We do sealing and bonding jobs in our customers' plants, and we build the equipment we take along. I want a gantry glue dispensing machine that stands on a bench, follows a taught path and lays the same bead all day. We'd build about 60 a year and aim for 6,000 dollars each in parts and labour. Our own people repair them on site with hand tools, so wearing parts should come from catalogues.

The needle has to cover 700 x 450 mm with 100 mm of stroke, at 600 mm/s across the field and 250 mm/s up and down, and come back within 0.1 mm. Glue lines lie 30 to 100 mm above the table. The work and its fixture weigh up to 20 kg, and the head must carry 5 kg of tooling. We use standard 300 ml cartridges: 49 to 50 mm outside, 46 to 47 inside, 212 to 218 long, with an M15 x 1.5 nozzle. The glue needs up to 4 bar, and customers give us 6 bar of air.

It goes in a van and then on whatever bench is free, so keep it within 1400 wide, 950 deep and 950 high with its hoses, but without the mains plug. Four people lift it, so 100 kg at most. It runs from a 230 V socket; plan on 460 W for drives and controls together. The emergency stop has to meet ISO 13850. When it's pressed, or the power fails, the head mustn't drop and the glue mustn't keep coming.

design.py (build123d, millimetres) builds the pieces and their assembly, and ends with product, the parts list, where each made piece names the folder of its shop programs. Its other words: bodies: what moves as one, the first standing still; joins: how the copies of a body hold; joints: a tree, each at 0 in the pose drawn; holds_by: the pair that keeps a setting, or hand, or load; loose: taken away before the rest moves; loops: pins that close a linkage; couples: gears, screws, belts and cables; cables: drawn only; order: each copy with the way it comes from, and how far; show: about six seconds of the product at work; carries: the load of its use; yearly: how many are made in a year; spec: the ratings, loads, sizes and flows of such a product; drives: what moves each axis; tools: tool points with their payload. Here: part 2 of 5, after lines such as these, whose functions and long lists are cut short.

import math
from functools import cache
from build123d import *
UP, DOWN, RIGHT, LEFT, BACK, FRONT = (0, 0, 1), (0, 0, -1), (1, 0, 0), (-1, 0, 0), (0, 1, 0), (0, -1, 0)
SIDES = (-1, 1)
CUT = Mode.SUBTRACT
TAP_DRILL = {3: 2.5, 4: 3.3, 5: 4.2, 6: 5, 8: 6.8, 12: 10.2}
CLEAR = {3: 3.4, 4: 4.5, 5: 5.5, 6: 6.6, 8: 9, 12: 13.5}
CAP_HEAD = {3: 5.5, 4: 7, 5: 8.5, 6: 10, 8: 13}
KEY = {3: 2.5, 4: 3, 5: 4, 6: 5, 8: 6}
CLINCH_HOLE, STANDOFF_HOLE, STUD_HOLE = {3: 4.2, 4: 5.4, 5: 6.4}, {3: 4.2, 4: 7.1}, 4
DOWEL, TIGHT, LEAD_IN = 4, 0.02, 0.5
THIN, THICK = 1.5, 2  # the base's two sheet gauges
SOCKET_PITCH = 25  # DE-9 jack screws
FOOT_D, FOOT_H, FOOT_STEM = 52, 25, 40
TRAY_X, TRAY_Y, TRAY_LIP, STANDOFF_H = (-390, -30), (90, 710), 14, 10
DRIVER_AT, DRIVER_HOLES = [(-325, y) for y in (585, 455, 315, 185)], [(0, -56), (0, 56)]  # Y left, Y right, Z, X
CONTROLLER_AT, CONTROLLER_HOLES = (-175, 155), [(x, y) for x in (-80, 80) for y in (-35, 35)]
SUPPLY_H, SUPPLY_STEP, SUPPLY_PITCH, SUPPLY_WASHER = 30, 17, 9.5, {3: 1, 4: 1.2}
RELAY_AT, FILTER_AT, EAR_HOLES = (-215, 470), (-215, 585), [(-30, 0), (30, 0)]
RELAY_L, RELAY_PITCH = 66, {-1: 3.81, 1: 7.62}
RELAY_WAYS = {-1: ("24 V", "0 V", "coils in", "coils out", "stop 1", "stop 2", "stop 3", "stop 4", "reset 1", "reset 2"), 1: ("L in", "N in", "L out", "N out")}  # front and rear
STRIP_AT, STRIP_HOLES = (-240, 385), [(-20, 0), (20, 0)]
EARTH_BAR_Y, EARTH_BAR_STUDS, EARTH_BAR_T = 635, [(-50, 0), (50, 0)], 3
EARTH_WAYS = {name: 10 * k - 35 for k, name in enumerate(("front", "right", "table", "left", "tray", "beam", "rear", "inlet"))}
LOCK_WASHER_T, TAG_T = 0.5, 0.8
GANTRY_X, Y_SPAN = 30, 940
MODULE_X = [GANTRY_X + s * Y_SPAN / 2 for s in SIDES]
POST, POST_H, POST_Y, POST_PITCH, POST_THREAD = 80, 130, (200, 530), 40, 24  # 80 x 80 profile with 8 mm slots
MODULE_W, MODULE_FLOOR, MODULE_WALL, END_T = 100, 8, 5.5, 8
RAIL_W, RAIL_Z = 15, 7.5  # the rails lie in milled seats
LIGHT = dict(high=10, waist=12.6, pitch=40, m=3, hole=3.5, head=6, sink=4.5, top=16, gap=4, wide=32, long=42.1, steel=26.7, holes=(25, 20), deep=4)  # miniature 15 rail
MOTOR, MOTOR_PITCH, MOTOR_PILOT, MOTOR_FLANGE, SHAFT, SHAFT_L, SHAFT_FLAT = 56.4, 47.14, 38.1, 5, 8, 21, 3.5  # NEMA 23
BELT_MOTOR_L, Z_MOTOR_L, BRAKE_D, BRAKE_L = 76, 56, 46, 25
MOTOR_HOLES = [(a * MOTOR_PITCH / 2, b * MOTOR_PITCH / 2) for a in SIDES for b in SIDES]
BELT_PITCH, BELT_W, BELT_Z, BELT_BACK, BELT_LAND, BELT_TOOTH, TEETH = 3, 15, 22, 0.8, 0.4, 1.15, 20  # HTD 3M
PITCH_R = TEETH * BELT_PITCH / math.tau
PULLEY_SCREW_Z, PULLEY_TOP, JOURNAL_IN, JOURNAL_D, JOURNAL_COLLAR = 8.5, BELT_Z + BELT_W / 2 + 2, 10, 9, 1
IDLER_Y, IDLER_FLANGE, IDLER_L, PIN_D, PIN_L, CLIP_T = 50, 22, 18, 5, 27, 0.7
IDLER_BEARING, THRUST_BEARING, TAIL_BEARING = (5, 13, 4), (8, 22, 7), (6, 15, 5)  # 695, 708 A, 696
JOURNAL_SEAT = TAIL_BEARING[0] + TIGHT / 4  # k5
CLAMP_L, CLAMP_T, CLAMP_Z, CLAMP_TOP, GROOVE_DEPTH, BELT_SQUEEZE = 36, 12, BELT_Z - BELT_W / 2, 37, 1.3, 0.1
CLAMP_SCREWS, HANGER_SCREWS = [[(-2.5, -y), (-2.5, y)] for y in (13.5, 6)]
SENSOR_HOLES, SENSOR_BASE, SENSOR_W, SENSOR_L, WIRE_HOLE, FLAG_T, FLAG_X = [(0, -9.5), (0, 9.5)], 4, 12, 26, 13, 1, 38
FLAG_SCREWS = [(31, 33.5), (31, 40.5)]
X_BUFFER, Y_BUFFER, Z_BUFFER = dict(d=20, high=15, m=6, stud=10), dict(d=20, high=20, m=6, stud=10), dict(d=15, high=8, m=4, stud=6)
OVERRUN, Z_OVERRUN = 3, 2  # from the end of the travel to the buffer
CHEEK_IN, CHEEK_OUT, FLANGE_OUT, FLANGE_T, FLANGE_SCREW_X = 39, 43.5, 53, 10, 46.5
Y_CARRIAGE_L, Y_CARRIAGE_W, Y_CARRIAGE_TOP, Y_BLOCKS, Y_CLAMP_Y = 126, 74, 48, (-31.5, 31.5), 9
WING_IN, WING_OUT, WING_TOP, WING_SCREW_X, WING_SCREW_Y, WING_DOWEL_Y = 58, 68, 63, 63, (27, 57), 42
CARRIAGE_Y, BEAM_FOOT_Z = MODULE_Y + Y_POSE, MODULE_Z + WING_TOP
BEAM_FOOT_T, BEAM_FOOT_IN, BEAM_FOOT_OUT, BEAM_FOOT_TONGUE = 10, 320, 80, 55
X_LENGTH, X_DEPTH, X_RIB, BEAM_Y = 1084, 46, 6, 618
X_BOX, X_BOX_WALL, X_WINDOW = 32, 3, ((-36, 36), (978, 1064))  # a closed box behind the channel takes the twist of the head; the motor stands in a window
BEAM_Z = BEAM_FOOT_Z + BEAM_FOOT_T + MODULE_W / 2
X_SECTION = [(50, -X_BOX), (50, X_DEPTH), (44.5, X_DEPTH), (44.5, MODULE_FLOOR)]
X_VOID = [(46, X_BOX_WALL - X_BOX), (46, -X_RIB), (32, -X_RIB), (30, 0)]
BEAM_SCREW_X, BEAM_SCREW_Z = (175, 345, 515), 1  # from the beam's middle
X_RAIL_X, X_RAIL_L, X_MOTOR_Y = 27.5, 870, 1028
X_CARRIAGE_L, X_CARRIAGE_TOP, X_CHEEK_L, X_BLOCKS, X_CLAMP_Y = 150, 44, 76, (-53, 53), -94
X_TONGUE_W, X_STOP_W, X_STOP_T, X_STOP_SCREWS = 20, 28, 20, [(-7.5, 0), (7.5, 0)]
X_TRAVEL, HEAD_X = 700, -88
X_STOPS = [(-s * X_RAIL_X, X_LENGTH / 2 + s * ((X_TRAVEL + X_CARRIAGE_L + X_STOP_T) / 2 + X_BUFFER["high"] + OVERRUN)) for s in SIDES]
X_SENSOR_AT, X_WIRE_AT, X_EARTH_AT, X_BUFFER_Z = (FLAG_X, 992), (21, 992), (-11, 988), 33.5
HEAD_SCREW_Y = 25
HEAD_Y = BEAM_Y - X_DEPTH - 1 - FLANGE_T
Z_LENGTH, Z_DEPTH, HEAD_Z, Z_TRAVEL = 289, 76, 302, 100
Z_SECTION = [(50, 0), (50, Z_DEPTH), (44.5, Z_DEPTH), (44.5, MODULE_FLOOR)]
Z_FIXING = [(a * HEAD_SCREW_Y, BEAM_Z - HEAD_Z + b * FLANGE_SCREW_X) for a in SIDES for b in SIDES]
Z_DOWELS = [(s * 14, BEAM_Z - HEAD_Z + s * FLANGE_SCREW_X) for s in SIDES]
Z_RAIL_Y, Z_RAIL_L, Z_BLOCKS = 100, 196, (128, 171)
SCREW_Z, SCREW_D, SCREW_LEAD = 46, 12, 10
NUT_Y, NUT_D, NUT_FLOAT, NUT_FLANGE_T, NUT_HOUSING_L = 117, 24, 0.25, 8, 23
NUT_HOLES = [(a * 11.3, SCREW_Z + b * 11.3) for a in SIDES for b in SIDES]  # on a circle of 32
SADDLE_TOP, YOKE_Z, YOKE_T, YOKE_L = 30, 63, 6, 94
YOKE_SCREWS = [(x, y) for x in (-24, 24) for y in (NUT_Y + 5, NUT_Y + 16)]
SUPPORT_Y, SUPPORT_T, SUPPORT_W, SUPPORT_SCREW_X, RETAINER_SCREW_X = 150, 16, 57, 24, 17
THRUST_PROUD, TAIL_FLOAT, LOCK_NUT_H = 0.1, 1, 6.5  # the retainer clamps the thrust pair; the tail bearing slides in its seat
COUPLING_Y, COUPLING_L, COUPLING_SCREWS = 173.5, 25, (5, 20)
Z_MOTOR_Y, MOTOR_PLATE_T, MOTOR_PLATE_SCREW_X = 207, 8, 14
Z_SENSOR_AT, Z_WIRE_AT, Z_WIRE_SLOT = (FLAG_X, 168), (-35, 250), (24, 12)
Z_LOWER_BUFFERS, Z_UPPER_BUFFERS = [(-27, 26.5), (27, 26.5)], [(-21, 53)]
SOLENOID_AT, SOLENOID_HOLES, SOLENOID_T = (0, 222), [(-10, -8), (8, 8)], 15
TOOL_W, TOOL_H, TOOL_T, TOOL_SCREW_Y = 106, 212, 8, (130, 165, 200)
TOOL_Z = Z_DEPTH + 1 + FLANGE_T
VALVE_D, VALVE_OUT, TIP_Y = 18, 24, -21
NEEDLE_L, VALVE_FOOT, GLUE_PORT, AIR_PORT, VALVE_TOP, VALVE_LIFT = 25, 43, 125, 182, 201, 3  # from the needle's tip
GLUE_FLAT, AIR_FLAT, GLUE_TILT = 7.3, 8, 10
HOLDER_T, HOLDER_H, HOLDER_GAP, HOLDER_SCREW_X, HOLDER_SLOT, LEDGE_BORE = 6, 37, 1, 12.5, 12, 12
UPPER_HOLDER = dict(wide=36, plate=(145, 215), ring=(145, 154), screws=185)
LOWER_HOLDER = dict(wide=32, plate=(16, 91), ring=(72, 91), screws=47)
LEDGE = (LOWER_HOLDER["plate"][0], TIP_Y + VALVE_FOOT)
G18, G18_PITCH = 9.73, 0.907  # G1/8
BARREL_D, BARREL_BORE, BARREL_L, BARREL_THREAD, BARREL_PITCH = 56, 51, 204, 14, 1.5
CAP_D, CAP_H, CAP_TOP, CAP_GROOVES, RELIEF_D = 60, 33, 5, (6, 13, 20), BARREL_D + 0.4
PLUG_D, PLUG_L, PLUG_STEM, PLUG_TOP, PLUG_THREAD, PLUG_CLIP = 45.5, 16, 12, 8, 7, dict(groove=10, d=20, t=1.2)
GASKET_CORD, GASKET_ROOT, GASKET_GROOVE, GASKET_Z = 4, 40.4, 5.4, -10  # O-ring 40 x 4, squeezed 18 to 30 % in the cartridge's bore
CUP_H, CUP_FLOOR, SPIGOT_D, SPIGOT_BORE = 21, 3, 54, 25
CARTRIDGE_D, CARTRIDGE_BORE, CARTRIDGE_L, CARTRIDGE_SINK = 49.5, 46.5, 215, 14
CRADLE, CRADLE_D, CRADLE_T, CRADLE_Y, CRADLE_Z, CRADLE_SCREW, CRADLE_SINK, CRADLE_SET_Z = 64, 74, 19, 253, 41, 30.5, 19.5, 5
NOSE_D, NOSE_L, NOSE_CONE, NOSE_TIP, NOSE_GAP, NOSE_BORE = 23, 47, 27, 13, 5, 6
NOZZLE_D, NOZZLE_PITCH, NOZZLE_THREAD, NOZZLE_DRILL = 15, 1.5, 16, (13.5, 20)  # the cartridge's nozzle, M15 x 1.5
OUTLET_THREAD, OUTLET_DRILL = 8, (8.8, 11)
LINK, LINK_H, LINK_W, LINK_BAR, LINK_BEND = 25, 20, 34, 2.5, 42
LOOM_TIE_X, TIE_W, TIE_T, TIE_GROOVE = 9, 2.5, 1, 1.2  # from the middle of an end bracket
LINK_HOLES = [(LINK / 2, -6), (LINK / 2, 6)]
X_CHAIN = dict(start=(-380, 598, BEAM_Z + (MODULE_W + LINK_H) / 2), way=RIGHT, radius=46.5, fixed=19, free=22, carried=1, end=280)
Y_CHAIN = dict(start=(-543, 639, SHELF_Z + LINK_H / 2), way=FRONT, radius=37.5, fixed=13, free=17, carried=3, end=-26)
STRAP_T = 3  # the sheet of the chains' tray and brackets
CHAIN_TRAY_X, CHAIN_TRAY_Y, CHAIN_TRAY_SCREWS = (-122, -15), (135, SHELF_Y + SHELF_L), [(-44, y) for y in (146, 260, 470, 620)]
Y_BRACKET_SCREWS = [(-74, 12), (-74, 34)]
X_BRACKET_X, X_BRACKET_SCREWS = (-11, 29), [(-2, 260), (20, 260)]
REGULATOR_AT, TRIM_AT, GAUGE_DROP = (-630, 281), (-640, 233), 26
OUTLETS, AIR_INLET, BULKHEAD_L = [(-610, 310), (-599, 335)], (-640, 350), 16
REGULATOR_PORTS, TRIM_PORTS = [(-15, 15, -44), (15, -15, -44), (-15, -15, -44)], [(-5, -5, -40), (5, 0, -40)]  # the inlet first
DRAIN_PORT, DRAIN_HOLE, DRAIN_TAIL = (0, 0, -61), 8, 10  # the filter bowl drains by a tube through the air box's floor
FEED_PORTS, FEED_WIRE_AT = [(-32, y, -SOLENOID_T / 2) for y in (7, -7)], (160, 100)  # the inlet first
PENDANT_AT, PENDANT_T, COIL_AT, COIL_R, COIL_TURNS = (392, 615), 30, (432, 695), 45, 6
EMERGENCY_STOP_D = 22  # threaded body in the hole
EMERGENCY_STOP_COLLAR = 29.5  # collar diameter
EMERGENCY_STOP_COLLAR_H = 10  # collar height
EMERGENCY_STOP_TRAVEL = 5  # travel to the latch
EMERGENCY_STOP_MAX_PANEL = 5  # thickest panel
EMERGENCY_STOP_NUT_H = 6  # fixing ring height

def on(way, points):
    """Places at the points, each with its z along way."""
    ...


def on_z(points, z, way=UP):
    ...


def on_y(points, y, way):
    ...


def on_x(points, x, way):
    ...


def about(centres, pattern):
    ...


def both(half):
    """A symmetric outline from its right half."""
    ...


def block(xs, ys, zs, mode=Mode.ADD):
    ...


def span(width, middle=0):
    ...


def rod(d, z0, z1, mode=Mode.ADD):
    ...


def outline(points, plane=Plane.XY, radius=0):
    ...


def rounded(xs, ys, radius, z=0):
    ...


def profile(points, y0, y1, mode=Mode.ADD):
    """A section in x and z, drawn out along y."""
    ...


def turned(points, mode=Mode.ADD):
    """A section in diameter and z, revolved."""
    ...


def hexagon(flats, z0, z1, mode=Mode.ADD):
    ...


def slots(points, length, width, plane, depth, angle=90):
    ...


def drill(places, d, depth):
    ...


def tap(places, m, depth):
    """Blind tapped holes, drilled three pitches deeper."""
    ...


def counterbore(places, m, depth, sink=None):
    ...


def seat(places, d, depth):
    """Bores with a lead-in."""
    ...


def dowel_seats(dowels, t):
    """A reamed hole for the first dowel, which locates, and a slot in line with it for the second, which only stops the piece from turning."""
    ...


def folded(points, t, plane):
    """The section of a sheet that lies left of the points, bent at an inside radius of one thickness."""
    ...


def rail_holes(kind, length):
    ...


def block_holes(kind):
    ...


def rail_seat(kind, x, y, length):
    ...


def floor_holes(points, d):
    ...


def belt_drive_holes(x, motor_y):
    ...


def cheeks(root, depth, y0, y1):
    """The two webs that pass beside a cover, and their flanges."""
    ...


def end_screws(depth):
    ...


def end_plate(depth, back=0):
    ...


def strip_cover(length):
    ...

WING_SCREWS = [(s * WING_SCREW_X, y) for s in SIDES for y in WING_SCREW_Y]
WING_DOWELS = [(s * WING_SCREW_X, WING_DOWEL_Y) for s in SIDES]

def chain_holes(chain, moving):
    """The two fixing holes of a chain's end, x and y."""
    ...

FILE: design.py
def make_chain_tray():
    with BuildPart() as tray:
        extrude(rounded(CHAIN_TRAY_X, CHAIN_TRAY_Y, 3), -STRAP_T)
        for y in POST_Y:
            extrude(rounded(span(POST + 3), span(POST + 3, y), 3), -STRAP_T, mode=CUT)
        drill(on_z(CHAIN_TRAY_SCREWS, 0), CLEAR[4], STRAP_T)
        drill(on_z(about([(-MODULE_X[0], 0)], chain_holes(Y_CHAIN, False)), 0), 3, STRAP_T)
    return tray.part


def make_y_chain_bracket():
    with BuildPart() as bracket:
        extrude(rounded((CHAIN_TRAY_X[0], -WING_OUT - 0.5), (3, 43), 3), -STRAP_T)
        drill(on_z(Y_BRACKET_SCREWS, 0), CLEAR[4], STRAP_T)
        drill(on_z(about([(-MODULE_X[0], -CARRIAGE_Y)], chain_holes(Y_CHAIN, True)), 0), 3, STRAP_T)
    return bracket.part


# X beam


def beam_screws(side):
    return [(side * (x - Y_SPAN / 2), BEAM_Y - BEAM_SCREW_Z - CARRIAGE_Y) for x in BEAM_SCREW_X]


def beam_foot(side):
    front, rear = BEAM_Y - X_DEPTH - CARRIAGE_Y, Y_CARRIAGE_L / 2
    edge = [(BEAM_FOOT_OUT, front), (BEAM_FOOT_OUT, rear), (-BEAM_FOOT_OUT, rear), (-BEAM_FOOT_IN, front + BEAM_FOOT_TONGUE), (-BEAM_FOOT_IN, front)]
    with BuildPart() as foot:
        extrude(outline([(side * x, y) for x, y in edge], radius=3), BEAM_FOOT_T)
        counterbore(on_z(beam_screws(side), 0, DOWN), 6, BEAM_FOOT_T)
    return foot.part


def make_left_beam_foot():  # dowelled: the datum side
    with BuildPart() as foot:
        add(beam_foot(-1))
        drill(on_z(WING_SCREWS, BEAM_FOOT_T), CLEAR[5], BEAM_FOOT_T)
        dowel_seats(WING_DOWELS, BEAM_FOOT_T)
        drill(on_z(Y_BRACKET_SCREWS, BEAM_FOOT_T), 4, BEAM_FOOT_T)
    return foot.part


def make_right_beam_foot():  # slotted, so that the guides aren't strained
    with BuildPart() as foot:
        add(beam_foot(1))
        with BuildSketch():
            with Locations(*WING_SCREWS):
                SlotOverall(CLEAR[5] + 2, CLEAR[5])
        extrude(amount=BEAM_FOOT_T, mode=CUT)
    return foot.part


def make_x_body():
    middle = X_LENGTH / 2
    with BuildPart() as body:
        profile(both(X_SECTION), 0, X_LENGTH)
        profile(both(X_VOID), 0, X_LENGTH, CUT)
        extrude(rounded(*X_WINDOW, 6.5, -X_BOX), X_BOX_WALL, mode=CUT)
        for s in SIDES:
            rail_seat(LIGHT, s * X_RAIL_X, middle, X_RAIL_L)
        belt_drive_holes(0, X_MOTOR_Y)
        floor_holes(about(X_STOPS, X_STOP_SCREWS), 5)
        floor_holes([X_EARTH_AT], 4)
        floor_holes(about([X_SENSOR_AT], SENSOR_HOLES), 3)
        floor_holes([X_WIRE_AT], WIRE_HOLE)
        tap(on_y(end_screws(X_DEPTH), 0, FRONT) + on_y(end_screws(X_DEPTH), X_LENGTH, BACK), 3, 9)
        tap(on_x([(middle + s * x, BEAM_SCREW_Z) for s in SIDES for x in BEAM_SCREW_X], -MODULE_W / 2, LEFT), 6, 14)
        drill(on_x([(middle + GANTRY_X - x, BEAM_Y - y) for x, y in chain_holes(X_CHAIN, False)], MODULE_W / 2, RIGHT), 3, MODULE_WALL)
    return body.part


def make_x_cover():
    return strip_cover(X_LENGTH)


def make_x_end_plate():
    return end_plate(X_DEPTH, X_BOX)


def make_x_stop():
    with BuildPart() as stop:
        block(span(X_STOP_W), span(X_STOP_T), (MODULE_FLOOR, X_CARRIAGE_TOP))
        counterbore(on_z(X_STOP_SCREWS, X_CARRIAGE_TOP), 5, X_CARRIAGE_TOP - MODULE_FLOOR)
    return stop.part


X_BLOCK_SCREWS = about([(s * X_RAIL_X, y) for s in SIDES for y in X_BLOCKS], block_holes(LIGHT))
X_BUFFERS = [place for s in SIDES for place in on_y([(-s * X_RAIL_X, X_BUFFER_Z)], s * X_CARRIAGE_L / 2, (0, s, 0))]
X_DOWELS = [(y + HEAD_Z - BEAM_Z, -x) for x, y in Z_DOWELS]


def make_x_carriage():
    low, top, end = RAIL_Z + LIGHT["top"], X_DEPTH + 1 + FLANGE_T, X_CARRIAGE_L / 2
    with BuildPart() as carriage:
        block(span(2 * CHEEK_OUT), (-end, end), (low, X_CARRIAGE_TOP))
        cheeks(X_CARRIAGE_TOP, X_DEPTH, *span(X_CHEEK_L))
        block(span(X_TONGUE_W), (X_CLAMP_Y - CLAMP_L / 2, -end), (CLAMP_TOP, X_CARRIAGE_TOP))  # carries the belt clamp beside the head, where a key reaches it
        fillet([edge for edge in carriage.edges().filter_by(Axis.Z) if math.dist((abs(edge.center().X), edge.center().Y), (X_TONGUE_W / 2, -end)) < 0.1], 6.5)
        block(span(23), (-end, end), (low, CLAMP_TOP), CUT)  # tunnel for the belt
        counterbore(on_z(X_BLOCK_SCREWS, X_CARRIAGE_TOP), 3, X_CARRIAGE_TOP - low)
        counterbore(on_z(about([(0, X_CLAMP_Y)], HANGER_SCREWS), X_CARRIAGE_TOP), 4, X_CARRIAGE_TOP - low)
        drill(on_z([(a * FLANGE_SCREW_X, b * HEAD_SCREW_Y) for a in SIDES for b in SIDES], top), 5, FLANGE_T)
        drill(on_z(X_DOWELS, top), DOWEL - TIGHT, FLANGE_T)
        tap(X_BUFFERS, X_BUFFER["m"], X_BUFFER["stud"] + 2)
        tap(on_y(FLAG_SCREWS, end, BACK), 3, 6)
    return carriage.part


# Z slide

Z_BACK_SCREWS = [(s * x, y) for s in SIDES for x, y in ((SUPPORT_SCREW_X, SUPPORT_Y + SUPPORT_T / 2), (MOTOR_PLATE_SCREW_X, Z_MOTOR_Y - MOTOR_PLATE_T / 2))]
Z_BLOCK_SCREWS = about([(0, y) for y in Z_BLOCKS], block_holes(LIGHT))
TOOL_SCREWS = [(s * FLANGE_SCREW_X, y) for s in SIDES for y in TOOL_SCREW_Y]
RETAINER_SCREWS = [(s * RETAINER_SCREW_X, SCREW_Z) for s in SIDES]


def make_z_body():
    with BuildPart() as body:
        profile(both(Z_SECTION), 0, Z_LENGTH)
        rail_seat(LIGHT, 0, Z_RAIL_Y, Z_RAIL_L)
        for y, t in ((SUPPORT_Y, SUPPORT_T), (Z_MOTOR_Y - MOTOR_PLATE_T, MOTOR_PLATE_T)):  # seats for bearing support and motor plate, level with the rail's
            extrude(rounded(span(SUPPORT_W + 1), span(t + 11, y + t / 2), 5.5, RAIL_Z), MODULE_FLOOR - RAIL_Z, mode=CUT)
        floor_holes(Z_FIXING, CLEAR[5])
        dowel_seats(Z_DOWELS, MODULE_FLOOR)
        floor_holes(Z_BACK_SCREWS, CLEAR[4])
        floor_holes(about([Z_SENSOR_AT], SENSOR_HOLES) + about([SOLENOID_AT], SOLENOID_HOLES), 3)
        floor_holes(X_BRACKET_SCREWS, 4)
        slots([Z_WIRE_AT], *Z_WIRE_SLOT, Plane.XY.offset(MODULE_FLOOR), MODULE_FLOOR)
        tap(on_y(end_screws(Z_DEPTH), 0, FRONT) + on_y(end_screws(Z_DEPTH), Z_LENGTH, BACK), 3, 9)
        drill(on_x([(CRADLE_Y + CRADLE_T / 2, z) for z in span(2 * CRADLE_SCREW, CRADLE_Z)], -MODULE_W / 2, LEFT), 4, MODULE_WALL)
    return body.part


def make_z_cover():
    return strip_cover(Z_LENGTH)


def make_z_top_plate():
    return end_plate(Z_DEPTH)


def make_z_bottom_plate():
    with BuildPart() as plate:
        add(end_plate(Z_DEPTH))
        seat(on_y([(0, SCREW_Z)], 0, BACK), TAIL_BEARING[1], TAIL_BEARING[2] + TAIL_FLOAT)
        drill(on_y([(0, SCREW_Z)], 0, BACK), 11, END_T)
        drill(on_y(Z_LOWER_BUFFERS, 0, BACK), Z_BUFFER["m"], END_T)
    return plate.part


def make_z_saddle():
    low, foot = RAIL_Z + LIGHT["top"], Z_TRAVEL + Z_OVERRUN + Z_BUFFER["high"]
    with BuildPart() as saddle:
        extrude(outline(both([(35, foot), (35, foot + 30), (17, foot + 30), (17, foot + 80)]), Plane.XY.offset(low), 3.5), SADDLE_TOP - low)
        counterbore(on_z(Z_BLOCK_SCREWS, SADDLE_TOP), 3, SADDLE_TOP - low)
        drill(on_z(YOKE_SCREWS, SADDLE_TOP), 4, SADDLE_TOP - low)
    return saddle.part


def make_nut_housing():
    top = NUT_Y + NUT_HOUSING_L
    with BuildPart() as housing:
        block(span(70), (NUT_Y, top), (SADDLE_TOP, YOKE_Z))
        seat(on_y([(0, SCREW_Z)], NUT_Y, FRONT), NUT_D + 2 * NUT_FLOAT, NUT_HOUSING_L)
        tap(on_y(NUT_HOLES, NUT_Y, FRONT), 4, 10)
        drill(on_z(YOKE_SCREWS, YOKE_Z), CLEAR[4], YOKE_Z - SADDLE_TOP)
        tap(on_y(FLAG_SCREWS, top, BACK), 3, 6)
    return housing.part


def make_z_yoke():
    top = YOKE_Z + YOKE_T
    with BuildPart() as yoke:
        block(span(2 * CHEEK_OUT), (NUT_Y, NUT_Y + YOKE_L), (YOKE_Z, top))
        cheeks(top, Z_DEPTH, NUT_Y, NUT_Y + YOKE_L)
        extrude(rounded(span(SUPPORT_W + 9), (Z_MOTOR_Y - 16, Z_LENGTH), 6.5, YOKE_Z), YOKE_T, mode=CUT)  # clears the motor
        drill(on_z(YOKE_SCREWS, top), CLEAR[4], YOKE_T)
        drill(on_z(TOOL_SCREWS, TOOL_Z), 5, FLANGE_T)
    return yoke.part


def make_bearing_support():  # bridges the rail and the saddle
    top = SUPPORT_Y + SUPPORT_T
    with BuildPart() as support:
        block(span(SUPPORT_W), (SUPPORT_Y, top), (RAIL_Z, YOKE_Z - 1))
        extrude(outline(both([(19, 0), (19, SADDLE_TOP + 1.5)]), Plane.XZ.offset(-top), 3.5), SUPPORT_T, mode=CUT)
        seat(on_y([(0, SCREW_Z)], top, BACK), THRUST_BEARING[1], 2 * THRUST_BEARING[2] - THRUST_PROUD)
        drill(on_y([(0, SCREW_Z)], top, BACK), 18, SUPPORT_T)
        tap(on_y(RETAINER_SCREWS, top, BACK), 3, 8)
        tap(on_y(Z_UPPER_BUFFERS, SUPPORT_Y, FRONT), Z_BUFFER["m"], Z_BUFFER["stud"] + 2)
        tap(on_z(Z_BACK_SCREWS[::2], RAIL_Z, DOWN), 4, 10)
    return support.part


def make_bearing_retainer():
    with BuildPart() as retainer:
        extrude(outline(both([(22, SCREW_Z - 14), (22, SCREW_Z + 14)]), Plane.XZ, 3), -THICK)
        drill(on_y([(0, SCREW_Z)], 0, FRONT), 18, THICK)
        drill(on_y(RETAINER_SCREWS, 0, FRONT), CLEAR[3], THICK)
    return retainer.part


def make_z_motor_plate():
    with BuildPart() as plate:
        block(span(SUPPORT_W), (Z_MOTOR_Y - MOTOR_PLATE_T, Z_MOTOR_Y), (RAIL_Z, Z_DEPTH - 1))
        seat(on_y([(0, SCREW_Z)], Z_MOTOR_Y, BACK), MOTOR_PILOT + 0.1, MOTOR_PLATE_T)
        drill(on_y(about([(0, SCREW_Z)], MOTOR_HOLES), Z_MOTOR_Y, BACK), 5, MOTOR_PLATE_T)
        tap(on_z(Z_BACK_SCREWS[1::2], RAIL_Z, DOWN), 4, 10)
    return plate.part


def make_x_chain_bracket():
    top = X_CHAIN["start"][2] + 2 * X_CHAIN["radius"] - LINK_H / 2 - HEAD_Z
    with BuildPart() as bracket:
        extrude(folded([(top, -56), (top, 0), (top - 32, 0)], STRAP_T, Plane.YZ.offset(X_BRACKET_X[0])), X_BRACKET_X[1] - X_BRACKET_X[0], dir=RIGHT)
        drill(on_z(X_BRACKET_SCREWS, 0), CLEAR[4], STRAP_T)
        drill(on_y([(x - HEAD_X, HEAD_Y - y) for x, y in chain_holes(X_CHAIN, True)], top, BACK), 3, STRAP_T)
    return bracket.part


# Dispensing head


def beside_valve(*ys):
    return [(s * HOLDER_SCREW_X, y) for y in ys for s in SIDES]


HOLDER_SCREWS = beside_valve(UPPER_HOLDER["screws"], LOWER_HOLDER["screws"])


def make_tool_plate():
    with BuildPart() as plate:
        block(span(TOOL_W), (0, TOOL_H), (0, TOOL_T))
        chamfer(plate.edges().filter_by(Axis.Z), 3)
        counterbore(on_z(TOOL_SCREWS, TOOL_T), 5, TOOL_T, 5)
        drill(on_z(HOLDER_SCREWS, TOOL_T), 3, TOOL_T)
    return plate.part


def valve_saddle(wide, ys, d):
    block(span(wide), ys, (0, VALVE_OUT - HOLDER_GAP / 2))
    drill(on_y([(0, VALVE_OUT)], ys[1], BACK), d, ys[1] - ys[0])


def valve_holder(wide, plate, ring, screws):
    with BuildPart() as holder:
        block(span(wide), plate, (0, HOLDER_T))
        valve_saddle(wide, ring, VALVE_D)
        slots(beside_valve(screws), HOLDER_SLOT, CLEAR[3], Plane.XY.offset(HOLDER_T), HOLDER_T)
        tap(on_z(beside_valve(sum(ring) / 2), VALVE_OUT - HOLDER_GAP / 2), 3, 8)
    return holder.part


def valve_clamp(wide, ring, **_):
    """The front half of a holder's ring: its screws draw it onto the valve."""
    with BuildPart() as clamp:
        block(span(wide), ring, (VALVE_OUT + HOLDER_GAP / 2, HOLDER_H))
        drill(on_y([(0, VALVE_OUT)], ring[1], BACK), VALVE_D, ring[1] - ring[0])
        drill(on_z(beside_valve(sum(ring) / 2), HOLDER_H), CLEAR[3], HOLDER_H - VALVE_OUT)
    return clamp.part


def make_upper_valve_holder():
    return valve_holder(**UPPER_HOLDER)


def make_lower_valve_holder():
    with BuildPart() as holder:
        add(valve_holder(**LOWER_HOLDER))
        valve_saddle(VALVE_D + 2, LEDGE, LEDGE_BORE)  # the valve stands on it, so the needle comes back to its height
    return holder.part


def make_upper_valve_clamp():
    return valve_clamp(**UPPER_HOLDER)


def make_lower_valve_clamp():
    return valve_clamp(**LOWER_HOLDER)


def make_barrel_holder():
    with BuildPart() as holder:
        extrude(rounded(span(CRADLE), span(CRADLE_D), 1), CRADLE_T)
        seat(on_z([(0, 0)], CRADLE_T), SPIGOT_D, CRADLE_T)
        counterbore(on_x([(y, CRADLE_T / 2) for y in span(2 * CRADLE_SCREW)], -CRADLE / 2, LEFT), 4, CRADLE, CRADLE_SINK)
        drill(on_x([(0, CRADLE_SET_Z)], -CRADLE / 2, LEFT), 5, CRADLE / 2)
    return holder.part


def make_barrel():  # M56 x 1.5 at both ends
    end, run_out = BARREL_L / 2, BARREL_L / 2 - BARREL_THREAD
    half = [(BARREL_D, run_out - 3), (BARREL_D - 2.2, run_out - 3), (BARREL_D - 2.2, run_out), (BARREL_D, run_out), (BARREL_D, end - 1), (BARREL_D - 2, end), (BARREL_BORE, end)]
    with BuildPart() as barrel:
        turned(half + [(d, -z) for d, z in half[::-1]])
    return barrel.part


def make_barrel_cup():
    spigot, thread_end, shoulder = SPIGOT_D - 0.1, CUP_FLOOR + BARREL_THREAD, CUP_FLOOR - CARTRIDGE_SINK
    with BuildPart() as cup:
        turned([(SPIGOT_BORE, -CRADLE_T), (spigot - 2, -CRADLE_T), (spigot, 1 - CRADLE_T), (spigot, 0), (CAP_D, 0), (CAP_D, CUP_H - 0.5), (CAP_D - 1, CUP_H),
                (RELIEF_D, CUP_H), (RELIEF_D, thread_end), (BARREL_D, thread_end), (BARREL_D, CUP_FLOOR + 4), (RELIEF_D, CUP_FLOOR + 4), (RELIEF_D, CUP_FLOOR),
                (BARREL_BORE, CUP_FLOOR), (BARREL_BORE, shoulder), (SPIGOT_BORE, shoulder)])
    return cup.part


def make_barrel_cap():  # screws down onto the barrel's rim
    thread_end = -CAP_TOP - BARREL_THREAD
    with BuildPart() as cap:
        turned([(PLUG_STEM, 0), (CAP_D - 2, 0), (CAP_D, -1), (CAP_D, 0.5 - CAP_H), (CAP_D - 1, -CAP_H), (RELIEF_D, -CAP_H), (RELIEF_D, thread_end), (BARREL_D, thread_end),
                (BARREL_D, -CAP_TOP - 4), (RELIEF_D, -CAP_TOP - 4), (RELIEF_D, -CAP_TOP), (PLUG_STEM, -CAP_TOP)])
        for z in CAP_GROOVES:  # grip
            turned([(CAP_D - 1, -z), (CAP_D, -z), (CAP_D, -z - 2), (CAP_D - 1, -z - 2)], CUT)
    return cap.part


def make_cap_plug():  # carries the O-ring into the cartridge's bore, and stands still with the air tube while the cap turns
    stem, clip, (low, high) = PLUG_STEM - 0.2, CAP_TOP + PLUG_CLIP["t"] + 0.1, span(GASKET_GROOVE, GASKET_Z)
    with BuildPart() as plug:
        turned([(0, -PLUG_L), (PLUG_D - 2, -PLUG_L), (PLUG_D, 2 - PLUG_L), (PLUG_D, low), (GASKET_ROOT, low), (GASKET_ROOT, high), (PLUG_D, high), (PLUG_D, 0), (stem, 0),
                (stem, CAP_TOP), (PLUG_CLIP["groove"], CAP_TOP), (PLUG_CLIP["groove"], clip), (stem, clip), (stem, PLUG_TOP - LEAD_IN), (stem - 2 * LEAD_IN, PLUG_TOP), (0, PLUG_TOP)])
        rod(TAP_DRILL[5], -PLUG_L, PLUG_TOP, CUT)
        rod(5, PLUG_TOP - PLUG_THREAD, PLUG_TOP, CUT)
    return plug.part


def make_barrel_nose():
    (core, deep), (outlet, shallow) = NOZZLE_DRILL, OUTLET_DRILL
    with BuildPart() as nose:
        turned([(NOSE_BORE, 0), (NOSE_D - 1, 0), (NOSE_D, -0.5), (NOSE_D, NOSE_CONE - NOSE_L), (NOSE_TIP, -NOSE_L), (NOSE_BORE, -NOSE_L)])
        rod(core, -deep, 0, CUT)
        rod(NOZZLE_D, -NOZZLE_THREAD, 0, CUT)
        rod(outlet, -NOSE_L, shallow - NOSE_L, CUT)
        rod(G18, -NOSE_L, OUTLET_THREAD - NOSE_L, CUT)
    return nose.part


# Bought parts


@cache
def make_screw(standard, m, length):
    tip = [(0, -length), (0.77 * m, -length), (m, 0.12 * m - length)]
    with BuildPart() as screw:
        if standard == "ISO4762":
            turned([*tip, (m, 0), (CAP_HEAD[m], 0), (CAP_HEAD[m], 0.9 * m), (0.9 * CAP_HEAD[m], m), (0, m)])
            hexagon(KEY[m], 0.45 * m, m, CUT)
        elif standard == "ISO7380":
            turned([*tip, (m, 0), (1.9 * m, 0), (1.9 * m, 0.08 * m), (1.55 * m, 0.33 * m), (0.85 * m, 0.55 * m), (0, 0.55 * m)])
            hexagon(KEY[m] - 0.5, 0.2 * m, m, CUT)
        elif standard == "ISO10642":
            turned([*tip, (m, -0.62 * m), (2.24 * m, 0), (0, 0)])
            hexagon(KEY[m] - 1, -0.44 * m, 0, CUT)
        elif standard == "ISO4017":
            turned([*tip, (m, 0), (0, 0)])
            hexagon(CAP_HEAD[m], 0, 0.7 * m)
        else:
            turned([*tip, (m, 0), (0, 0)])
            hexagon(m / 2, -0.45 * m, 0, CUT)
    return screw.part


def make_nut(m, flats, high):
    with BuildPart() as nut:
        hexagon(flats, 0, high)
        rod(m, 0, high, CUT)
    return nut.part


def make_ring(bore, d, high):
    with BuildPart() as ring:
        rod(d, 0, high)
        rod(bore, 0, high, CUT)
    return ring.part


def make_locking_nut():  # M4, with a nylon insert
    with BuildPart() as nut:
        add(make_nut(4, 7, 3.2))
        turned([(4, 3.2), (6.6, 3.2), (6.6, 4.5), (5.6, 5), (4, 5)])
    return nut.part


def make_clinch_nut(m, d, high):
    with BuildPart() as nut:
        turned([(m, -0.9), (CLINCH_HOLE[m], -0.9), (CLINCH_HOLE[m], 0), (d, 0), (d, high), (m, high)])
    return nut.part


def make_blind_nut():  # M5, closed at its far end; its serrated shank bites into the hole
    shank = CLINCH_HOLE[5] + 0.1
    with BuildPart() as nut:
        turned([(5, -1.4), (shank, -1.4), (shank, 0), (8.7, 0), (8.7, 3), (6.8, 3), (6.8, 11), (0, 11), (0, 9.5), (5, 9.5)])
    return nut.part

def make_rivet_nut(m, hole, head, neck, long):
    with BuildPart() as nut:
        turned([(1.2 * m, 0), (head, 0), (hole, (hole - head) / 2), (hole, 0.4 - long), (hole - 0.8, -long), (m, -long), (m, -neck), (1.2 * m, -neck)])
    return nut.part


def make_keyhole_standoff():
    d, shoulder, top = STANDOFF_HOLE[4], STANDOFF_H - 1, STANDOFF_H + THIN + 0.2  # on its runners the tray passes over the shoulder
    with BuildPart() as standoff:
        turned([(0, 0), (d, 0), (d, shoulder), (3.6, shoulder), (3.6, top), (d - 1.2, top), (d, top + 0.6), (d, top + 1.5), (0, top + 1.5)])
    return standoff.part


def make_pin(d, length):
    with BuildPart() as pin:
        rod(d, 0, length)
        chamfer(pin.edges().filter_by(GeomType.CIRCLE), 0.4)
    return pin.part


def make_clip(groove, d, t):
    with BuildPart() as clip:
        add(make_ring(groove, d, t))
        block((0, d), span(0.83 * groove), (0, t), CUT)
    return clip.part


def make_cap_gasket():
    with BuildPart() as gasket:
        Torus((GASKET_ROOT + GASKET_CORD) / 2, GASKET_CORD / 2)
    return gasket.part


def make_weld_stud():
    with BuildPart() as stud:
        rod(12, 0, 1)
        rod(4, 1, 11)
    return stud.part


def make_cable_tie():
    with BuildPart() as tie:
        with BuildSketch():
            SlotOverall(11, 6)
            SlotOverall(9, 4, mode=CUT)
        extrude(amount=TIE_W / 2, both=True)
        block((5, 9.5), span(4.5), span(4.5))
    return tie.part


def make_loom_tie():
    """Round the loom and the tongue of a chain's end bracket."""
    low, high, wide = TIE_GROOVE - LINK_H / 2, 6, 24
    with BuildPart() as tie:
        with BuildSketch(Plane.YZ):
            with Locations((0, (low + high) / 2)):
                RectangleRounded(wide + 2 * TIE_T, high - low + 2 * TIE_T, 1.5 + TIE_T)
                RectangleRounded(wide, high - low, 1.5, mode=CUT)
        extrude(amount=TIE_W / 2, both=True)
        block(span(4.5), span(4.5), (high, LINK_H / 2))
    return tie.part


def make_earth_tag():
    with BuildPart() as tag:
        add(make_ring(4.3, 8, TAG_T))
        block(span(4), (3, 9), (0, TAG_T))
        block(span(5), (8, 17), (0, 5))
    return tag.part


def make_earth_bar():
    with BuildPart() as bar:
        block(span(112), span(10), (0, EARTH_BAR_T))
        block(span(82), span(10), (0, 9))
        for x in EARTH_WAYS.values():
            drill(on_z([(x, 0)], 9), 4.2, 7)
            with Locations(*on_y([(x, 5)], -5, FRONT)):  # clamping screw
                rod(6, 0, 3)
        drill(on_z(EARTH_BAR_STUDS, EARTH_BAR_T), CLEAR[4], EARTH_BAR_T)
    return bar.part


def make_inner_ring(bore, d, wide):
    shoulder, race = bore + 0.32 * (d - bore), bore + 0.18 * (d - bore)
    half = [(bore, 0), (shoulder, 0), (shoulder, 0.3 * wide), (race, 0.3 * wide)]
    with BuildPart() as ring:
        turned(half + [(x, wide - z) for x, z in half[::-1]])
    return ring.part


def make_outer_ring(bore, d, wide):  # with its shields and its row of balls
    shield, rim, balls = bore + 0.32 * (d - bore) + 0.1, d - 0.3 * (d - bore), bore + 0.18 * (d - bore) + 0.1
    half = [(balls, 0.3 * wide + 0.03), (shield, 0.3 * wide + 0.03), (shield, 0.3), (rim, 0.3), (rim, 0), (d - 0.4, 0), (d, 0.2)]
    with BuildPart() as ring:
        turned(half + [(x, wide - z) for x, z in half[::-1]])
    return ring.part


def rail_section(kind, play):
    w, n, h = RAIL_W / 2 + play, kind["waist"] / 2 + play, kind["high"]
    return both([(w, -play), (w, 0.45 * h), (n, 0.58 * h), (n, 0.68 * h), (w, 0.8 * h), (w, 0.95 * h + play), (w - 0.05 * h, h + play)])


def make_rail(kind, length):
    with BuildPart() as rail:
        profile(rail_section(kind, 0), *span(length))
        with Locations(*on_z(rail_holes(kind, length), kind["high"])):
            CounterBoreHole(kind["hole"] / 2, kind["head"] / 2, kind["sink"], kind["high"])
    return rail.part


def make_guide_block(kind):
    with BuildPart() as guide:
        block(span(kind["wide"]), span(kind["steel"]), (kind["gap"], kind["top"]))
        block(span(kind["wide"] - 1), span(kind["long"]), (kind["gap"], kind["top"] - 1))  # end caps and wipers
        profile(rail_section(kind, 0.1), *span(kind["long"]), CUT)
        drill(on_z(block_holes(kind), kind["top"]), kind["m"], kind["deep"])
    return guide.part


def make_motor(length, brake=False):
    with BuildPart() as motor:
        block(span(MOTOR), span(MOTOR), (-length, 0))
        chamfer(motor.edges().filter_by(Axis.Z), 3)
        for x, y in MOTOR_HOLES:  # room for the screw heads
            extrude(rounded(span(19, 1.2 * x), span(19, 1.2 * y), 4.8, -length), length - MOTOR_FLANGE, mode=CUT)
        drill(on_z(MOTOR_HOLES, 0), 5.1, MOTOR_FLANGE)
        rod(MOTOR_PILOT, 0, 1.6)
        rod(SHAFT + 0.1, 4 - length, 1.6, CUT)
        rod(30.4, 14 - length, -10, CUT)
        block((-MOTOR / 2 - 9, -MOTOR / 2), span(14), (2 - length, 11 - length))  # keyed plug of the windings
        if brake:
            rod(BRAKE_D, -length - BRAKE_L, -length)
            block((-MOTOR / 2 - 9, -20), span(8), (-length - 12, -length - 5))
    return motor.part


def make_motor_rotor(length):
    with BuildPart() as rotor:
        turned([(0, 4.2 - length), (SHAFT, 4.2 - length), (SHAFT, SHAFT_L - LEAD_IN), (SHAFT - 2 * LEAD_IN, SHAFT_L), (0, SHAFT_L)])
        rod(30, 14.1 - length, -10.1)
        block((SHAFT_FLAT, SHAFT), span(SHAFT), (SHAFT_L - 15, SHAFT_L), CUT)
    return rotor.part


def pulley_teeth(z):
    with BuildSketch(Plane.XY.offset(z)) as teeth:
        Circle(PITCH_R - BELT_LAND)
        with PolarLocations(PITCH_R - BELT_LAND - 0.25, TEETH, 180 / TEETH):
            Circle(1.05, mode=CUT)
    return teeth.sketch


def make_pulley():
    low, high = span(BELT_W + 2, BELT_Z)
    with BuildPart() as pulley:
        extrude(pulley_teeth(low), high - low)
        rod(23, low - 1, low)
        rod(23, high, PULLEY_TOP)
        rod(16, 3.5, low)
        rod(SHAFT, 0, PULLEY_TOP, CUT)
        drill(on_x([(0, PULLEY_SCREW_Z)], 8, RIGHT) + on_y([(0, PULLEY_SCREW_Z)], 8, BACK), 4, 8)
    return pulley.part


def make_idler():
    end = IDLER_L / 2
    with BuildPart() as idler:
        extrude(pulley_teeth(-end), IDLER_L)
        for s in SIDES:
            rod(IDLER_FLANGE, s * (end - 1), s * end)
            rod(IDLER_BEARING[1], s * (end - IDLER_BEARING[2]), s * end, CUT)
        rod(11, -end, end, CUT)
    return idler.part


def make_belt(centres):
    """Its two ends meet in the clamp."""
    half_loop = centres + TEETH * BELT_PITCH / 2

    def inside(s, depth):
        far, s = divmod(s, half_loop)
        a, r = max(s - centres, 0) / PITCH_R, PITCH_R - BELT_LAND - depth
        x, y = r * math.cos(a), min(s, centres) + r * math.sin(a)
        return (-x, centres - y) if far else (x, y)

    tooth = [(-0.95, 0), (-0.4, BELT_TOOTH), (0.4, BELT_TOOTH), (0.95, 0)]
    teeth = Wire.make_polygon([inside((k + 0.5) * BELT_PITCH + u, depth) for k in range(round(2 * half_loop / BELT_PITCH)) for u, depth in tooth])
    with BuildSketch() as back:
        with Locations((0, centres / 2)):
            SlotCenterToCenter(centres, 2 * (PITCH_R + BELT_BACK), rotation=90)
    with BuildPart() as belt:
        extrude(Face(back.wire(), [teeth]), BELT_W, dir=UP, clean=False)
    return belt.part


def make_sensor():
    with BuildPart() as sensor:
        block(span(SENSOR_W), span(SENSOR_L), (0, SENSOR_BASE))
        block(span(SENSOR_W), span(7), (0, 14))
        block(span(5), span(7), (SENSOR_BASE + 1, 14), CUT)
        drill(on_z(SENSOR_HOLES, SENSOR_BASE), 3.2, SENSOR_BASE)
    return sensor.part


def make_buffer(d, high, m, stud):
    with BuildPart() as buffer:
        turned([(0, -stud), (m, -stud), (m, 0), (d, 0), (d, high - 0.5), (d - 1, high), (0, high)])
    return buffer.part


LOCK_Y = SUPPORT_Y + SUPPORT_T + THRUST_PROUD
SHOULDER_Y, JOURNAL_Y = LOCK_Y - 2 * THRUST_BEARING[2], LOCK_Y + LOCK_NUT_H + 0.5


def make_ball_screw():
    end, tail = COUPLING_Y + 11, JOURNAL_SEAT
    with BuildPart() as screw:
        turned([(0, -6), (5, -6), (tail, -5.5), (tail, 0), (8, 0), (SCREW_D, 2), (SCREW_D, SHOULDER_Y), (8, SHOULDER_Y), (8, JOURNAL_Y), (6, JOURNAL_Y), (6, end - 0.5), (5, end), (0, end)])
        block((2.5, 3), span(6), (COUPLING_Y, end), CUT)
    return screw.part


def make_ball_nut():
    with BuildPart() as nut:
        rod(40, -NUT_FLANGE_T, 0)
        block(span(30), span(40), (-NUT_FLANGE_T, 0), Mode.INTERSECT)
        turned([(0, 0), (NUT_D, 0), (NUT_D, 26), (NUT_D - 2, 27), (0, 27)])
        rod(SCREW_D, -NUT_FLANGE_T, 27, CUT)
        drill(on_z(about([(0, -SCREW_Z)], NUT_HOLES), 0), CLEAR[4], NUT_FLANGE_T)
    return nut.part


def make_coupling():
    with BuildPart() as coupling:
        turned([(6, 0), (20, 0), (20, COUPLING_L), (SHAFT, COUPLING_L), (SHAFT, 12), (6, 12)])
        for k in range(4):  # slits that let it flex
            block((-4 * (-1) ** k, 10 * (-1) ** k), span(20), span(0.5, 9.5 + 2 * k), CUT)
        drill(on_x([(0, z) for z in COUPLING_SCREWS], 10, RIGHT), 4, 10)
    return coupling.part


@cache
def make_chain_link(end=0):
    """Pivots at x = 0 and LINK; it bends toward +z. An end bracket has one pivot, and one bar with two screw holes and a tongue for a tie."""
    r, out = LINK_H / 2, LINK_W / 2
    with BuildPart() as link:
        block((r + 0.3, LINK - r - 0.3), (out - 4.2, out), (-r, r))
        if end >= 0:
            block((0, LINK - r - 0.3), (out - 2, out), (-r, r))
            with Locations(*on_y([(0, 0)], out, BACK)):
                rod(LINK_H, -2, 0)
                rod(6.3, -2, 0, CUT)
        if end <= 0:
            block((r + 0.3, LINK), (out - 4.2, out - 2.2), (-r, r))
            with Locations(*on_y([(LINK, 0)], out, BACK)):
                rod(LINK_H, -4.2, -2.2)
                rod(6, -2.2, -0.4)
        for s in (end,) if end else SIDES:  # cross bars
            block((6, LINK - 6), (0, out - 4.5), (s * r, s * (r - LINK_BAR)))
            block((r + 0.3, LINK - 6), (0, out - 4), (s * r, s * (r - LINK_BAR)))
        if end:
            block((LINK / 2, (1 + end) * LINK / 2), (0, 10.5), (end * r, end * (r - LINK_BAR)))
            block(span(TIE_W + 0.2, LINK / 2 + end * LOOM_TIE_X), (0, 10.5), (end * r, end * (r - TIE_GROOVE)), CUT)
        mirror(about=Plane.XZ)
        if end:
            drill(on_z(LINK_HOLES, r), CLEAR[3], LINK_H)
    return link.part


def make_chain_run(count, moving):
    # An end bracket and the links next to it that never reach the bend, as one piece
    plain = [0] * (count - 1)
    with BuildPart() as run:
        add([Pos(k * LINK, 0) * make_chain_link(end) for k, end in enumerate([*plain, 1] if moving else [-1, *plain])])
    return run.part


def make_foot():
    with BuildPart() as foot:
        turned([(0, 8), (FOOT_D, 8), (FOOT_D, 12), (FOOT_D - 3, 14), (FOOT_D - 3, 19), (FOOT_D - 10, FOOT_H), (12, FOOT_H), (12, FOOT_H + FOOT_STEM), (0, FOOT_H + FOOT_STEM)])
        hexagon(17, FOOT_H, FOOT_H + 5)
    return foot.part


def make_foot_pad():
    with BuildPart() as pad:
        turned([(0, 0), (FOOT_D - 5, 0), (FOOT_D - 1, 3), (FOOT_D - 1, 8), (0, 8)])
    return pad.part


def make_grommet(hole, panel, wall, lip):
    face = panel / 2
    half = [(hole, face), (hole + 2 * lip, face), (hole + lip, face + lip), (hole - 2 * wall, face + lip)]
    with BuildPart() as grommet:
        turned(half + [(d, -z) for d, z in half[::-1]])
    return grommet.part


def make_slot_grommet():
    with BuildPart() as grommet:
        for more, z, high, mode in ((0, 0, MODULE_FLOOR, Mode.ADD), (2, 0, -1, Mode.ADD), (2, MODULE_FLOOR, 1, Mode.ADD), (-2, -1, MODULE_FLOOR + 2, CUT)):
            with BuildSketch(Plane.XY.offset(z)):
                SlotOverall(*(size + more for size in Z_WIRE_SLOT), rotation=90)
            extrude(amount=high, mode=mode)
    return grommet.part


def terminals(place, count, pitch=5.08):
    """A plug-in terminal block standing out of a case along the place's z, its row along x."""
    with Locations(place):
        block(span(count * pitch), span(12), (0, 12))
        drill([Pos((k - (count - 1) / 2) * pitch, 0, 12) for k in range(count)], 0.6 * pitch, 6)


def terminal_row(supply):
    """Its screw terminals, x and y: the plus and the minus terminals, then earth, N and L."""
    return [((supply["long"] - SUPPLY_STEP) / 2, 3 - supply["wide"] / 2 + (k + 0.5) * SUPPLY_PITCH) for k in range(supply["ways"])]


def terminal_span(supply):
    row = terminal_row(supply)
    return span(supply["ways"] * SUPPLY_PITCH + 1.5, (row[0][1] + row[-1][1]) / 2)


def make_supply(supply):
    end, wide = supply["long"] / 2, supply["wide"]
    strip = end - SUPPLY_STEP, end - 2
    with BuildPart() as case:
        block((-end, strip[0]), span(wide), (0, SUPPLY_H))
        block((-end, end), span(wide), (0, 1.5))
        block(strip, terminal_span(supply), (0, SUPPLY_H - 5))
        for _, y in terminal_row(supply):
            block(strip, span(SUPPLY_PITCH - 1.5, y), (SUPPLY_H - 13, SUPPLY_H), CUT)
        with Locations(*terminal_row(supply)):
            rod(0.7 * SUPPLY_PITCH, SUPPLY_H - 13, SUPPLY_H - 10.5)
        with Locations((strip[0] - 56, 0)), GridLocations(8, 8, 12, 10):  # vents
            rod(5, SUPPLY_H - 1, SUPPLY_H, CUT)
        drill(on_z(supply["holes"], 0, DOWN), supply["m"], supply["deep"])
    return case.part


def make_supply_cover(supply):
    end, top = supply["long"] / 2, SUPPLY_H - 0.5
    with BuildPart() as cover:
        block((end - SUPPLY_STEP + 0.3, end), terminal_span(supply), (top - 1.2, top))
        block((end - 1.2, end), terminal_span(supply), (top - 7, top))
    return cover.part


def make_driver():
    with BuildPart() as driver:
        block(span(75.5), span(118), (0, 3))
        block(span(75.5), span(102), (0, 34))
        for k in range(6):  # cooling fins
            block(span(4, 7 * k - 3), span(102), (26, 34), CUT)
        terminals(Plane((-37.75, 25, 18), BACK, LEFT).location, 6)
        terminals(Plane((-37.75, -30, 18), BACK, LEFT).location, 6, 3.81)
        drill(on_z(DRIVER_HOLES, 3), CLEAR[4], 3)
    return driver.part


def make_controller():
    with BuildPart() as controller:
        block(span(172), span(100), (0, 3))
        block(span(148), span(100), (0, 30))
        for x in (-45, 0, 45):
            terminals(Plane((x, 50, 18), RIGHT, BACK).location, 10, 3.81)
            terminals(Plane((x, -50, 18), RIGHT, FRONT).location, 10, 3.81)
        drill(on_z(CONTROLLER_HOLES, 3), CLEAR[4], 3)
    return controller.part


def eared_case(long, high):
    block(span(70), span(14), (0, 3))
    extrude(rounded(span(48), span(long), 3), high)
    drill(on_z(EAR_HOLES, 3), CLEAR[4], 3)


def make_mains_filter():
    with BuildPart() as case:
        eared_case(50, 29)
        for x in (-15, -5, 5, 15):
            block(span(6.3, x), span(68), span(0.8, 18))
    return case.part


def make_stop_relay():
    with BuildPart() as relay:
        eared_case(RELAY_L, 36)
        for side, ways in RELAY_WAYS.items():
            terminals(Plane((0, side * RELAY_L / 2, 18), RIGHT, (0, side, 0)).location, len(ways), RELAY_PITCH[side])
    return relay.part


def make_terminal_strip():
    poles = [10 * k - 25 for k in range(6)]
    with BuildPart() as strip:
        block(span(59), span(19), (0, 8))
        with Locations(*[(x, y) for x in poles for y in (-5.5, 5.5)]):
            rod(7, 8, 15.5)
            rod(5, 12, 15.5, CUT)
        drill(on_y([(x, 4) for x in poles], 9.5, BACK), 3.5, 19)
        drill(on_z(STRIP_HOLES, 8), 3.2, 8)
    return strip.part


def make_pendant_socket():
    with BuildPart() as socket:
        extrude(rounded(span(31), span(12.5), 1), -4)
        extrude(outline(both([(7.5, -4), (9, 4)]), Plane.XY.offset(-10), 2), 16)
        drill(on_z([(2.77 * k, 1.4) for k in range(-2, 3)] + [(2.77 * (k + 0.5), -1.4) for k in range(-2, 2)], 6), 1.2, 5)
        drill(on_z([(x, 0) for x in span(SOCKET_PITCH)], 0), 3, 4)
    return socket.part


def make_jack_screw():
    with BuildPart() as jack:
        hexagon(4.8, 0, 4.5)
        rod(3, -6, 0)
        rod(2.4, 1, 4.5, CUT)
    return jack.part


def make_stop_guard():
    with BuildPart() as guard:
        turned([(22.3, 0), (38, 0), (40, 19), (39, 20), (36, 20), (35, THIN), (22.3, THIN)])
        extrude(outline(both([(9, 9), (13, 30)]), Plane.YZ, 3), 21, both=True, mode=CUT)  # a gap at each side, for finger and thumb to twist the head
    return guard.part


def push_in_ports(places):  # for 4 mm tube
    with Locations(*places):
        rod(8.5, 0, 7)
        rod(4, -5, 7, CUT)


def gauge(x):
    with Locations(*on_x([(0, -GAUGE_DROP)], x, LEFT)):
        rod(40, 0, 14)
        rod(36, 13, 14, CUT)


def make_regulator():
    with BuildPart() as regulator:
        block(span(40), span(40), (-44, -THIN))
        turned([(0, -66), (20, -66), (30, -60), (30, 8), (0, 8)])  # filter bowl and neck
        with BuildSketch(Plane.XY.offset(8)):
            Circle(14)
            with PolarLocations(14.6, 12):
                Circle(1.5, mode=CUT)
        extrude(amount=28)
        gauge(-20)
        push_in_ports(on(DOWN, [*REGULATOR_PORTS, DRAIN_PORT]))
    return regulator.part


def make_trim_regulator():
    with BuildPart() as regulator:
        block(span(20), span(20), (-40, -THIN))
        turned([(0, -THIN), (14, -THIN), (14, 6), (9, 6), (9, 9), (13, 9), (13, 21), (11, 22), (0, 22)])
        gauge(-10)
        push_in_ports(on(DOWN, TRIM_PORTS))
    return regulator.part


def make_elbow(thread, length, flats, d, high, reach, tube):
    """A push-in elbow; the tube goes in from +x."""
    with BuildPart() as elbow:
        rod(thread, -length, 0)
        hexagon(flats, 0, 4)
        rod(d - 1, 4, high + d / 2 - 1)
        with Locations(*on_x([(0, high)], 0, RIGHT)):
            rod(d, 0, reach - 2.5)
            rod(tube + 2, 0, reach)
            rod(d, reach - 1.2, reach)
            rod(tube, 6, reach, CUT)
            rod(tube - 2, 0, 6, CUT)
        rod(tube - 1.5, -length, high + tube / 2 - 0.5, CUT)
    return elbow.part


def make_bulkhead_elbow():  # a 4 mm push-in port at each end
    with BuildPart() as elbow:
        add(make_elbow(12, BULKHEAD_L, 14, 12, 13, 19, 4))
        rod(4, -BULKHEAD_L, -4, CUT)
    return elbow.part


def make_fitting(thread, length, flats, high, tube):
    with BuildPart() as fitting:
        rod(thread, -length, 0)
        hexagon(flats, 0, 4)
        rod(flats - 0.5, 4, high)
        rod(tube - 1.5, -length, high, CUT)
        rod(tube, 2, high, CUT)
    return fitting.part


def solenoid_valve(ports):
    with BuildPart() as valve:
        block((-32, 14), span(26), (-SOLENOID_T, 0))
        block((14, 38), span(22), (-SOLENOID_T, -1))
        push_in_ports(ports)
        drill(on_y([(-20, -SOLENOID_T / 2)], -13, FRONT), 4, 6)  # exhaust
        drill(on_z(SOLENOID_HOLES, 0), 3.2, SOLENOID_T)
    return valve.part


def make_solenoid():
    return solenoid_valve(on_y([(-25, -7.5), (-16, -7.5)], 13, BACK) + on_x([(0, -7.5)], -32, LEFT))


def make_feed_valve():
    return solenoid_valve(on(LEFT, FEED_PORTS))


def make_valve():
    with BuildPart() as valve:
        turned([(4, NEEDLE_L + 3), (4, VALVE_FOOT - 7), (11, VALVE_FOOT - 7), (11, VALVE_FOOT), (VALVE_D - 2, VALVE_FOOT), (VALVE_D, VALVE_FOOT + 1), (VALVE_D, VALVE_TOP - 1), (VALVE_D - 2, VALVE_TOP),
                (5, VALVE_TOP), (5, 196), (14, 196), (14, 186), (6, 186), (6, 178), (2.6, 178), (2.6, 135), (5.5, 135), (5.5, 48), (1.5, 44), (1.5, NEEDLE_L + 3)])
        for z, flat, d, deep in ((GLUE_PORT, GLUE_FLAT, G18, 5), (AIR_PORT, AIR_FLAT, 5, 4.5)):
            block(span(VALVE_D), (-VALVE_D, -flat), span(d + 7, z), CUT)
            drill(on_y([(0, z)], -flat, FRONT), d, deep)
            drill(on_y([(0, z)], -flat, FRONT), 3, flat)
    return valve.part


def make_valve_stem():  # its cone closes the seat
    with BuildPart() as stem:
        turned([(0, 43.5), (1, 43.5), (2.5, 45), (2.5, 187), (13.9, 187), (13.9, 196 - VALVE_LIFT), (0, 196 - VALVE_LIFT)])
    return stem.part


def make_needle():  # Luer hub
    with BuildPart() as needle:
        turned([(1.5, 0), (2.1, 0), (2.1, NEEDLE_L - 6), (4, NEEDLE_L - 4), (6, NEEDLE_L + 2), (6.5, NEEDLE_L + 9), (8, NEEDLE_L + 9), (8, NEEDLE_L + 11), (4, NEEDLE_L + 11), (4, NEEDLE_L + 3), (1.5, NEEDLE_L)])
    return needle.part


def make_cartridge():
    with BuildPart() as cartridge:
        turned([(11, -18), (NOZZLE_D, -18), (NOZZLE_D, -NOSE_GAP), (19, -NOSE_GAP), (19, 0), (CARTRIDGE_D, 0), (CARTRIDGE_D, CARTRIDGE_L), (CARTRIDGE_BORE, CARTRIDGE_L), (CARTRIDGE_BORE, 2), (11, 2)])
    return cartridge.part


def make_plunger():
    with BuildPart() as plunger:
        rod(CARTRIDGE_BORE, 179, 199)
        rod(CARTRIDGE_BORE - 2, 181, 199, CUT)
    return plunger.part


def make_pendant():
    with BuildPart() as case:
        with BuildSketch(Plane.XZ) as front:
            Polygon(*both([(39, 0), (40, 92), (55, 122), (56, 192), (30, 196)]), align=None)
            fillet(front.vertices().filter_by_position(Axis.Y, 90, 125), 35)
            fillet(front.vertices().filter_by_position(Axis.Y, 191, 193) + front.vertices().group_by(Axis.Y)[0], 9)
        extrude(amount=PENDANT_T / 2, both=True)
        fillet(case.faces().filter_by(Axis.Y).edges(), 4)
        block(span(72), (-PENDANT_T / 2, 3 - PENDANT_T / 2), (132, 182), CUT)
        block(span(66), (-PENDANT_T / 2, 1 - PENDANT_T / 2), (20, 127), CUT)
    return case.part


def make_pendant_plug():  # DE-9 in its hood
    with BuildPart() as hood:
        extrude(outline(both([(7, 0), (16, 20), (16, 36)]), radius=2), 15)
        profile(both([(7.5, 3.5), (9, 11.5)]), 36, 42)
    return hood.part


def make_pendant_screen():
    with BuildPart() as screen:
        block(span(72), (2 - PENDANT_T / 2, 3 - PENDANT_T / 2), (132, 182))
    return screen.part


def make_pendant_keys():
    with BuildPart() as keys:
        with BuildSketch(Plane.XZ.offset(PENDANT_T / 2 - 1)):
            with Locations((0, 66)), GridLocations(15.5, 12.5, 4, 7):
                RectangleRounded(12.5, 9.5, 2)
            with Locations((0, 119)), GridLocations(22, 0, 3, 1):
                RectangleRounded(15, 9.5, 2)
        extrude(amount=2)
    return keys.part


def make_pendant_handle():
    with BuildPart() as handle:
        with BuildSketch(Plane.XZ) as front:
            Polygon(*both([(20, 208), (23, 196), (33, 196), (29, 216)]), align=None)
            fillet(front.vertices().filter_by_position(Axis.Y, 200, 220), 6)
        extrude(amount=5, both=True)
    return handle.part


def make_emergency_stop_body():
    with BuildPart() as body:
        Cylinder(EMERGENCY_STOP_COLLAR / 2, EMERGENCY_STOP_COLLAR_H, align=(Align.CENTER, Align.CENTER, Align.MIN))
        fillet(body.edges().group_by(Axis.Z)[-1], 1.2)
        Cylinder(EMERGENCY_STOP_D / 2, EMERGENCY_STOP_MAX_PANEL + EMERGENCY_STOP_NUT_H + 2, rotation=(180, 0, 0), align=(Align.CENTER, Align.CENTER, Align.MIN))
        with Locations((0, 0, EMERGENCY_STOP_COLLAR_H)):
            Cylinder(0.41 * EMERGENCY_STOP_D + 0.15, 2 * EMERGENCY_STOP_TRAVEL + 2, mode=Mode.SUBTRACT)  # the head's stem slides here
    return body.part
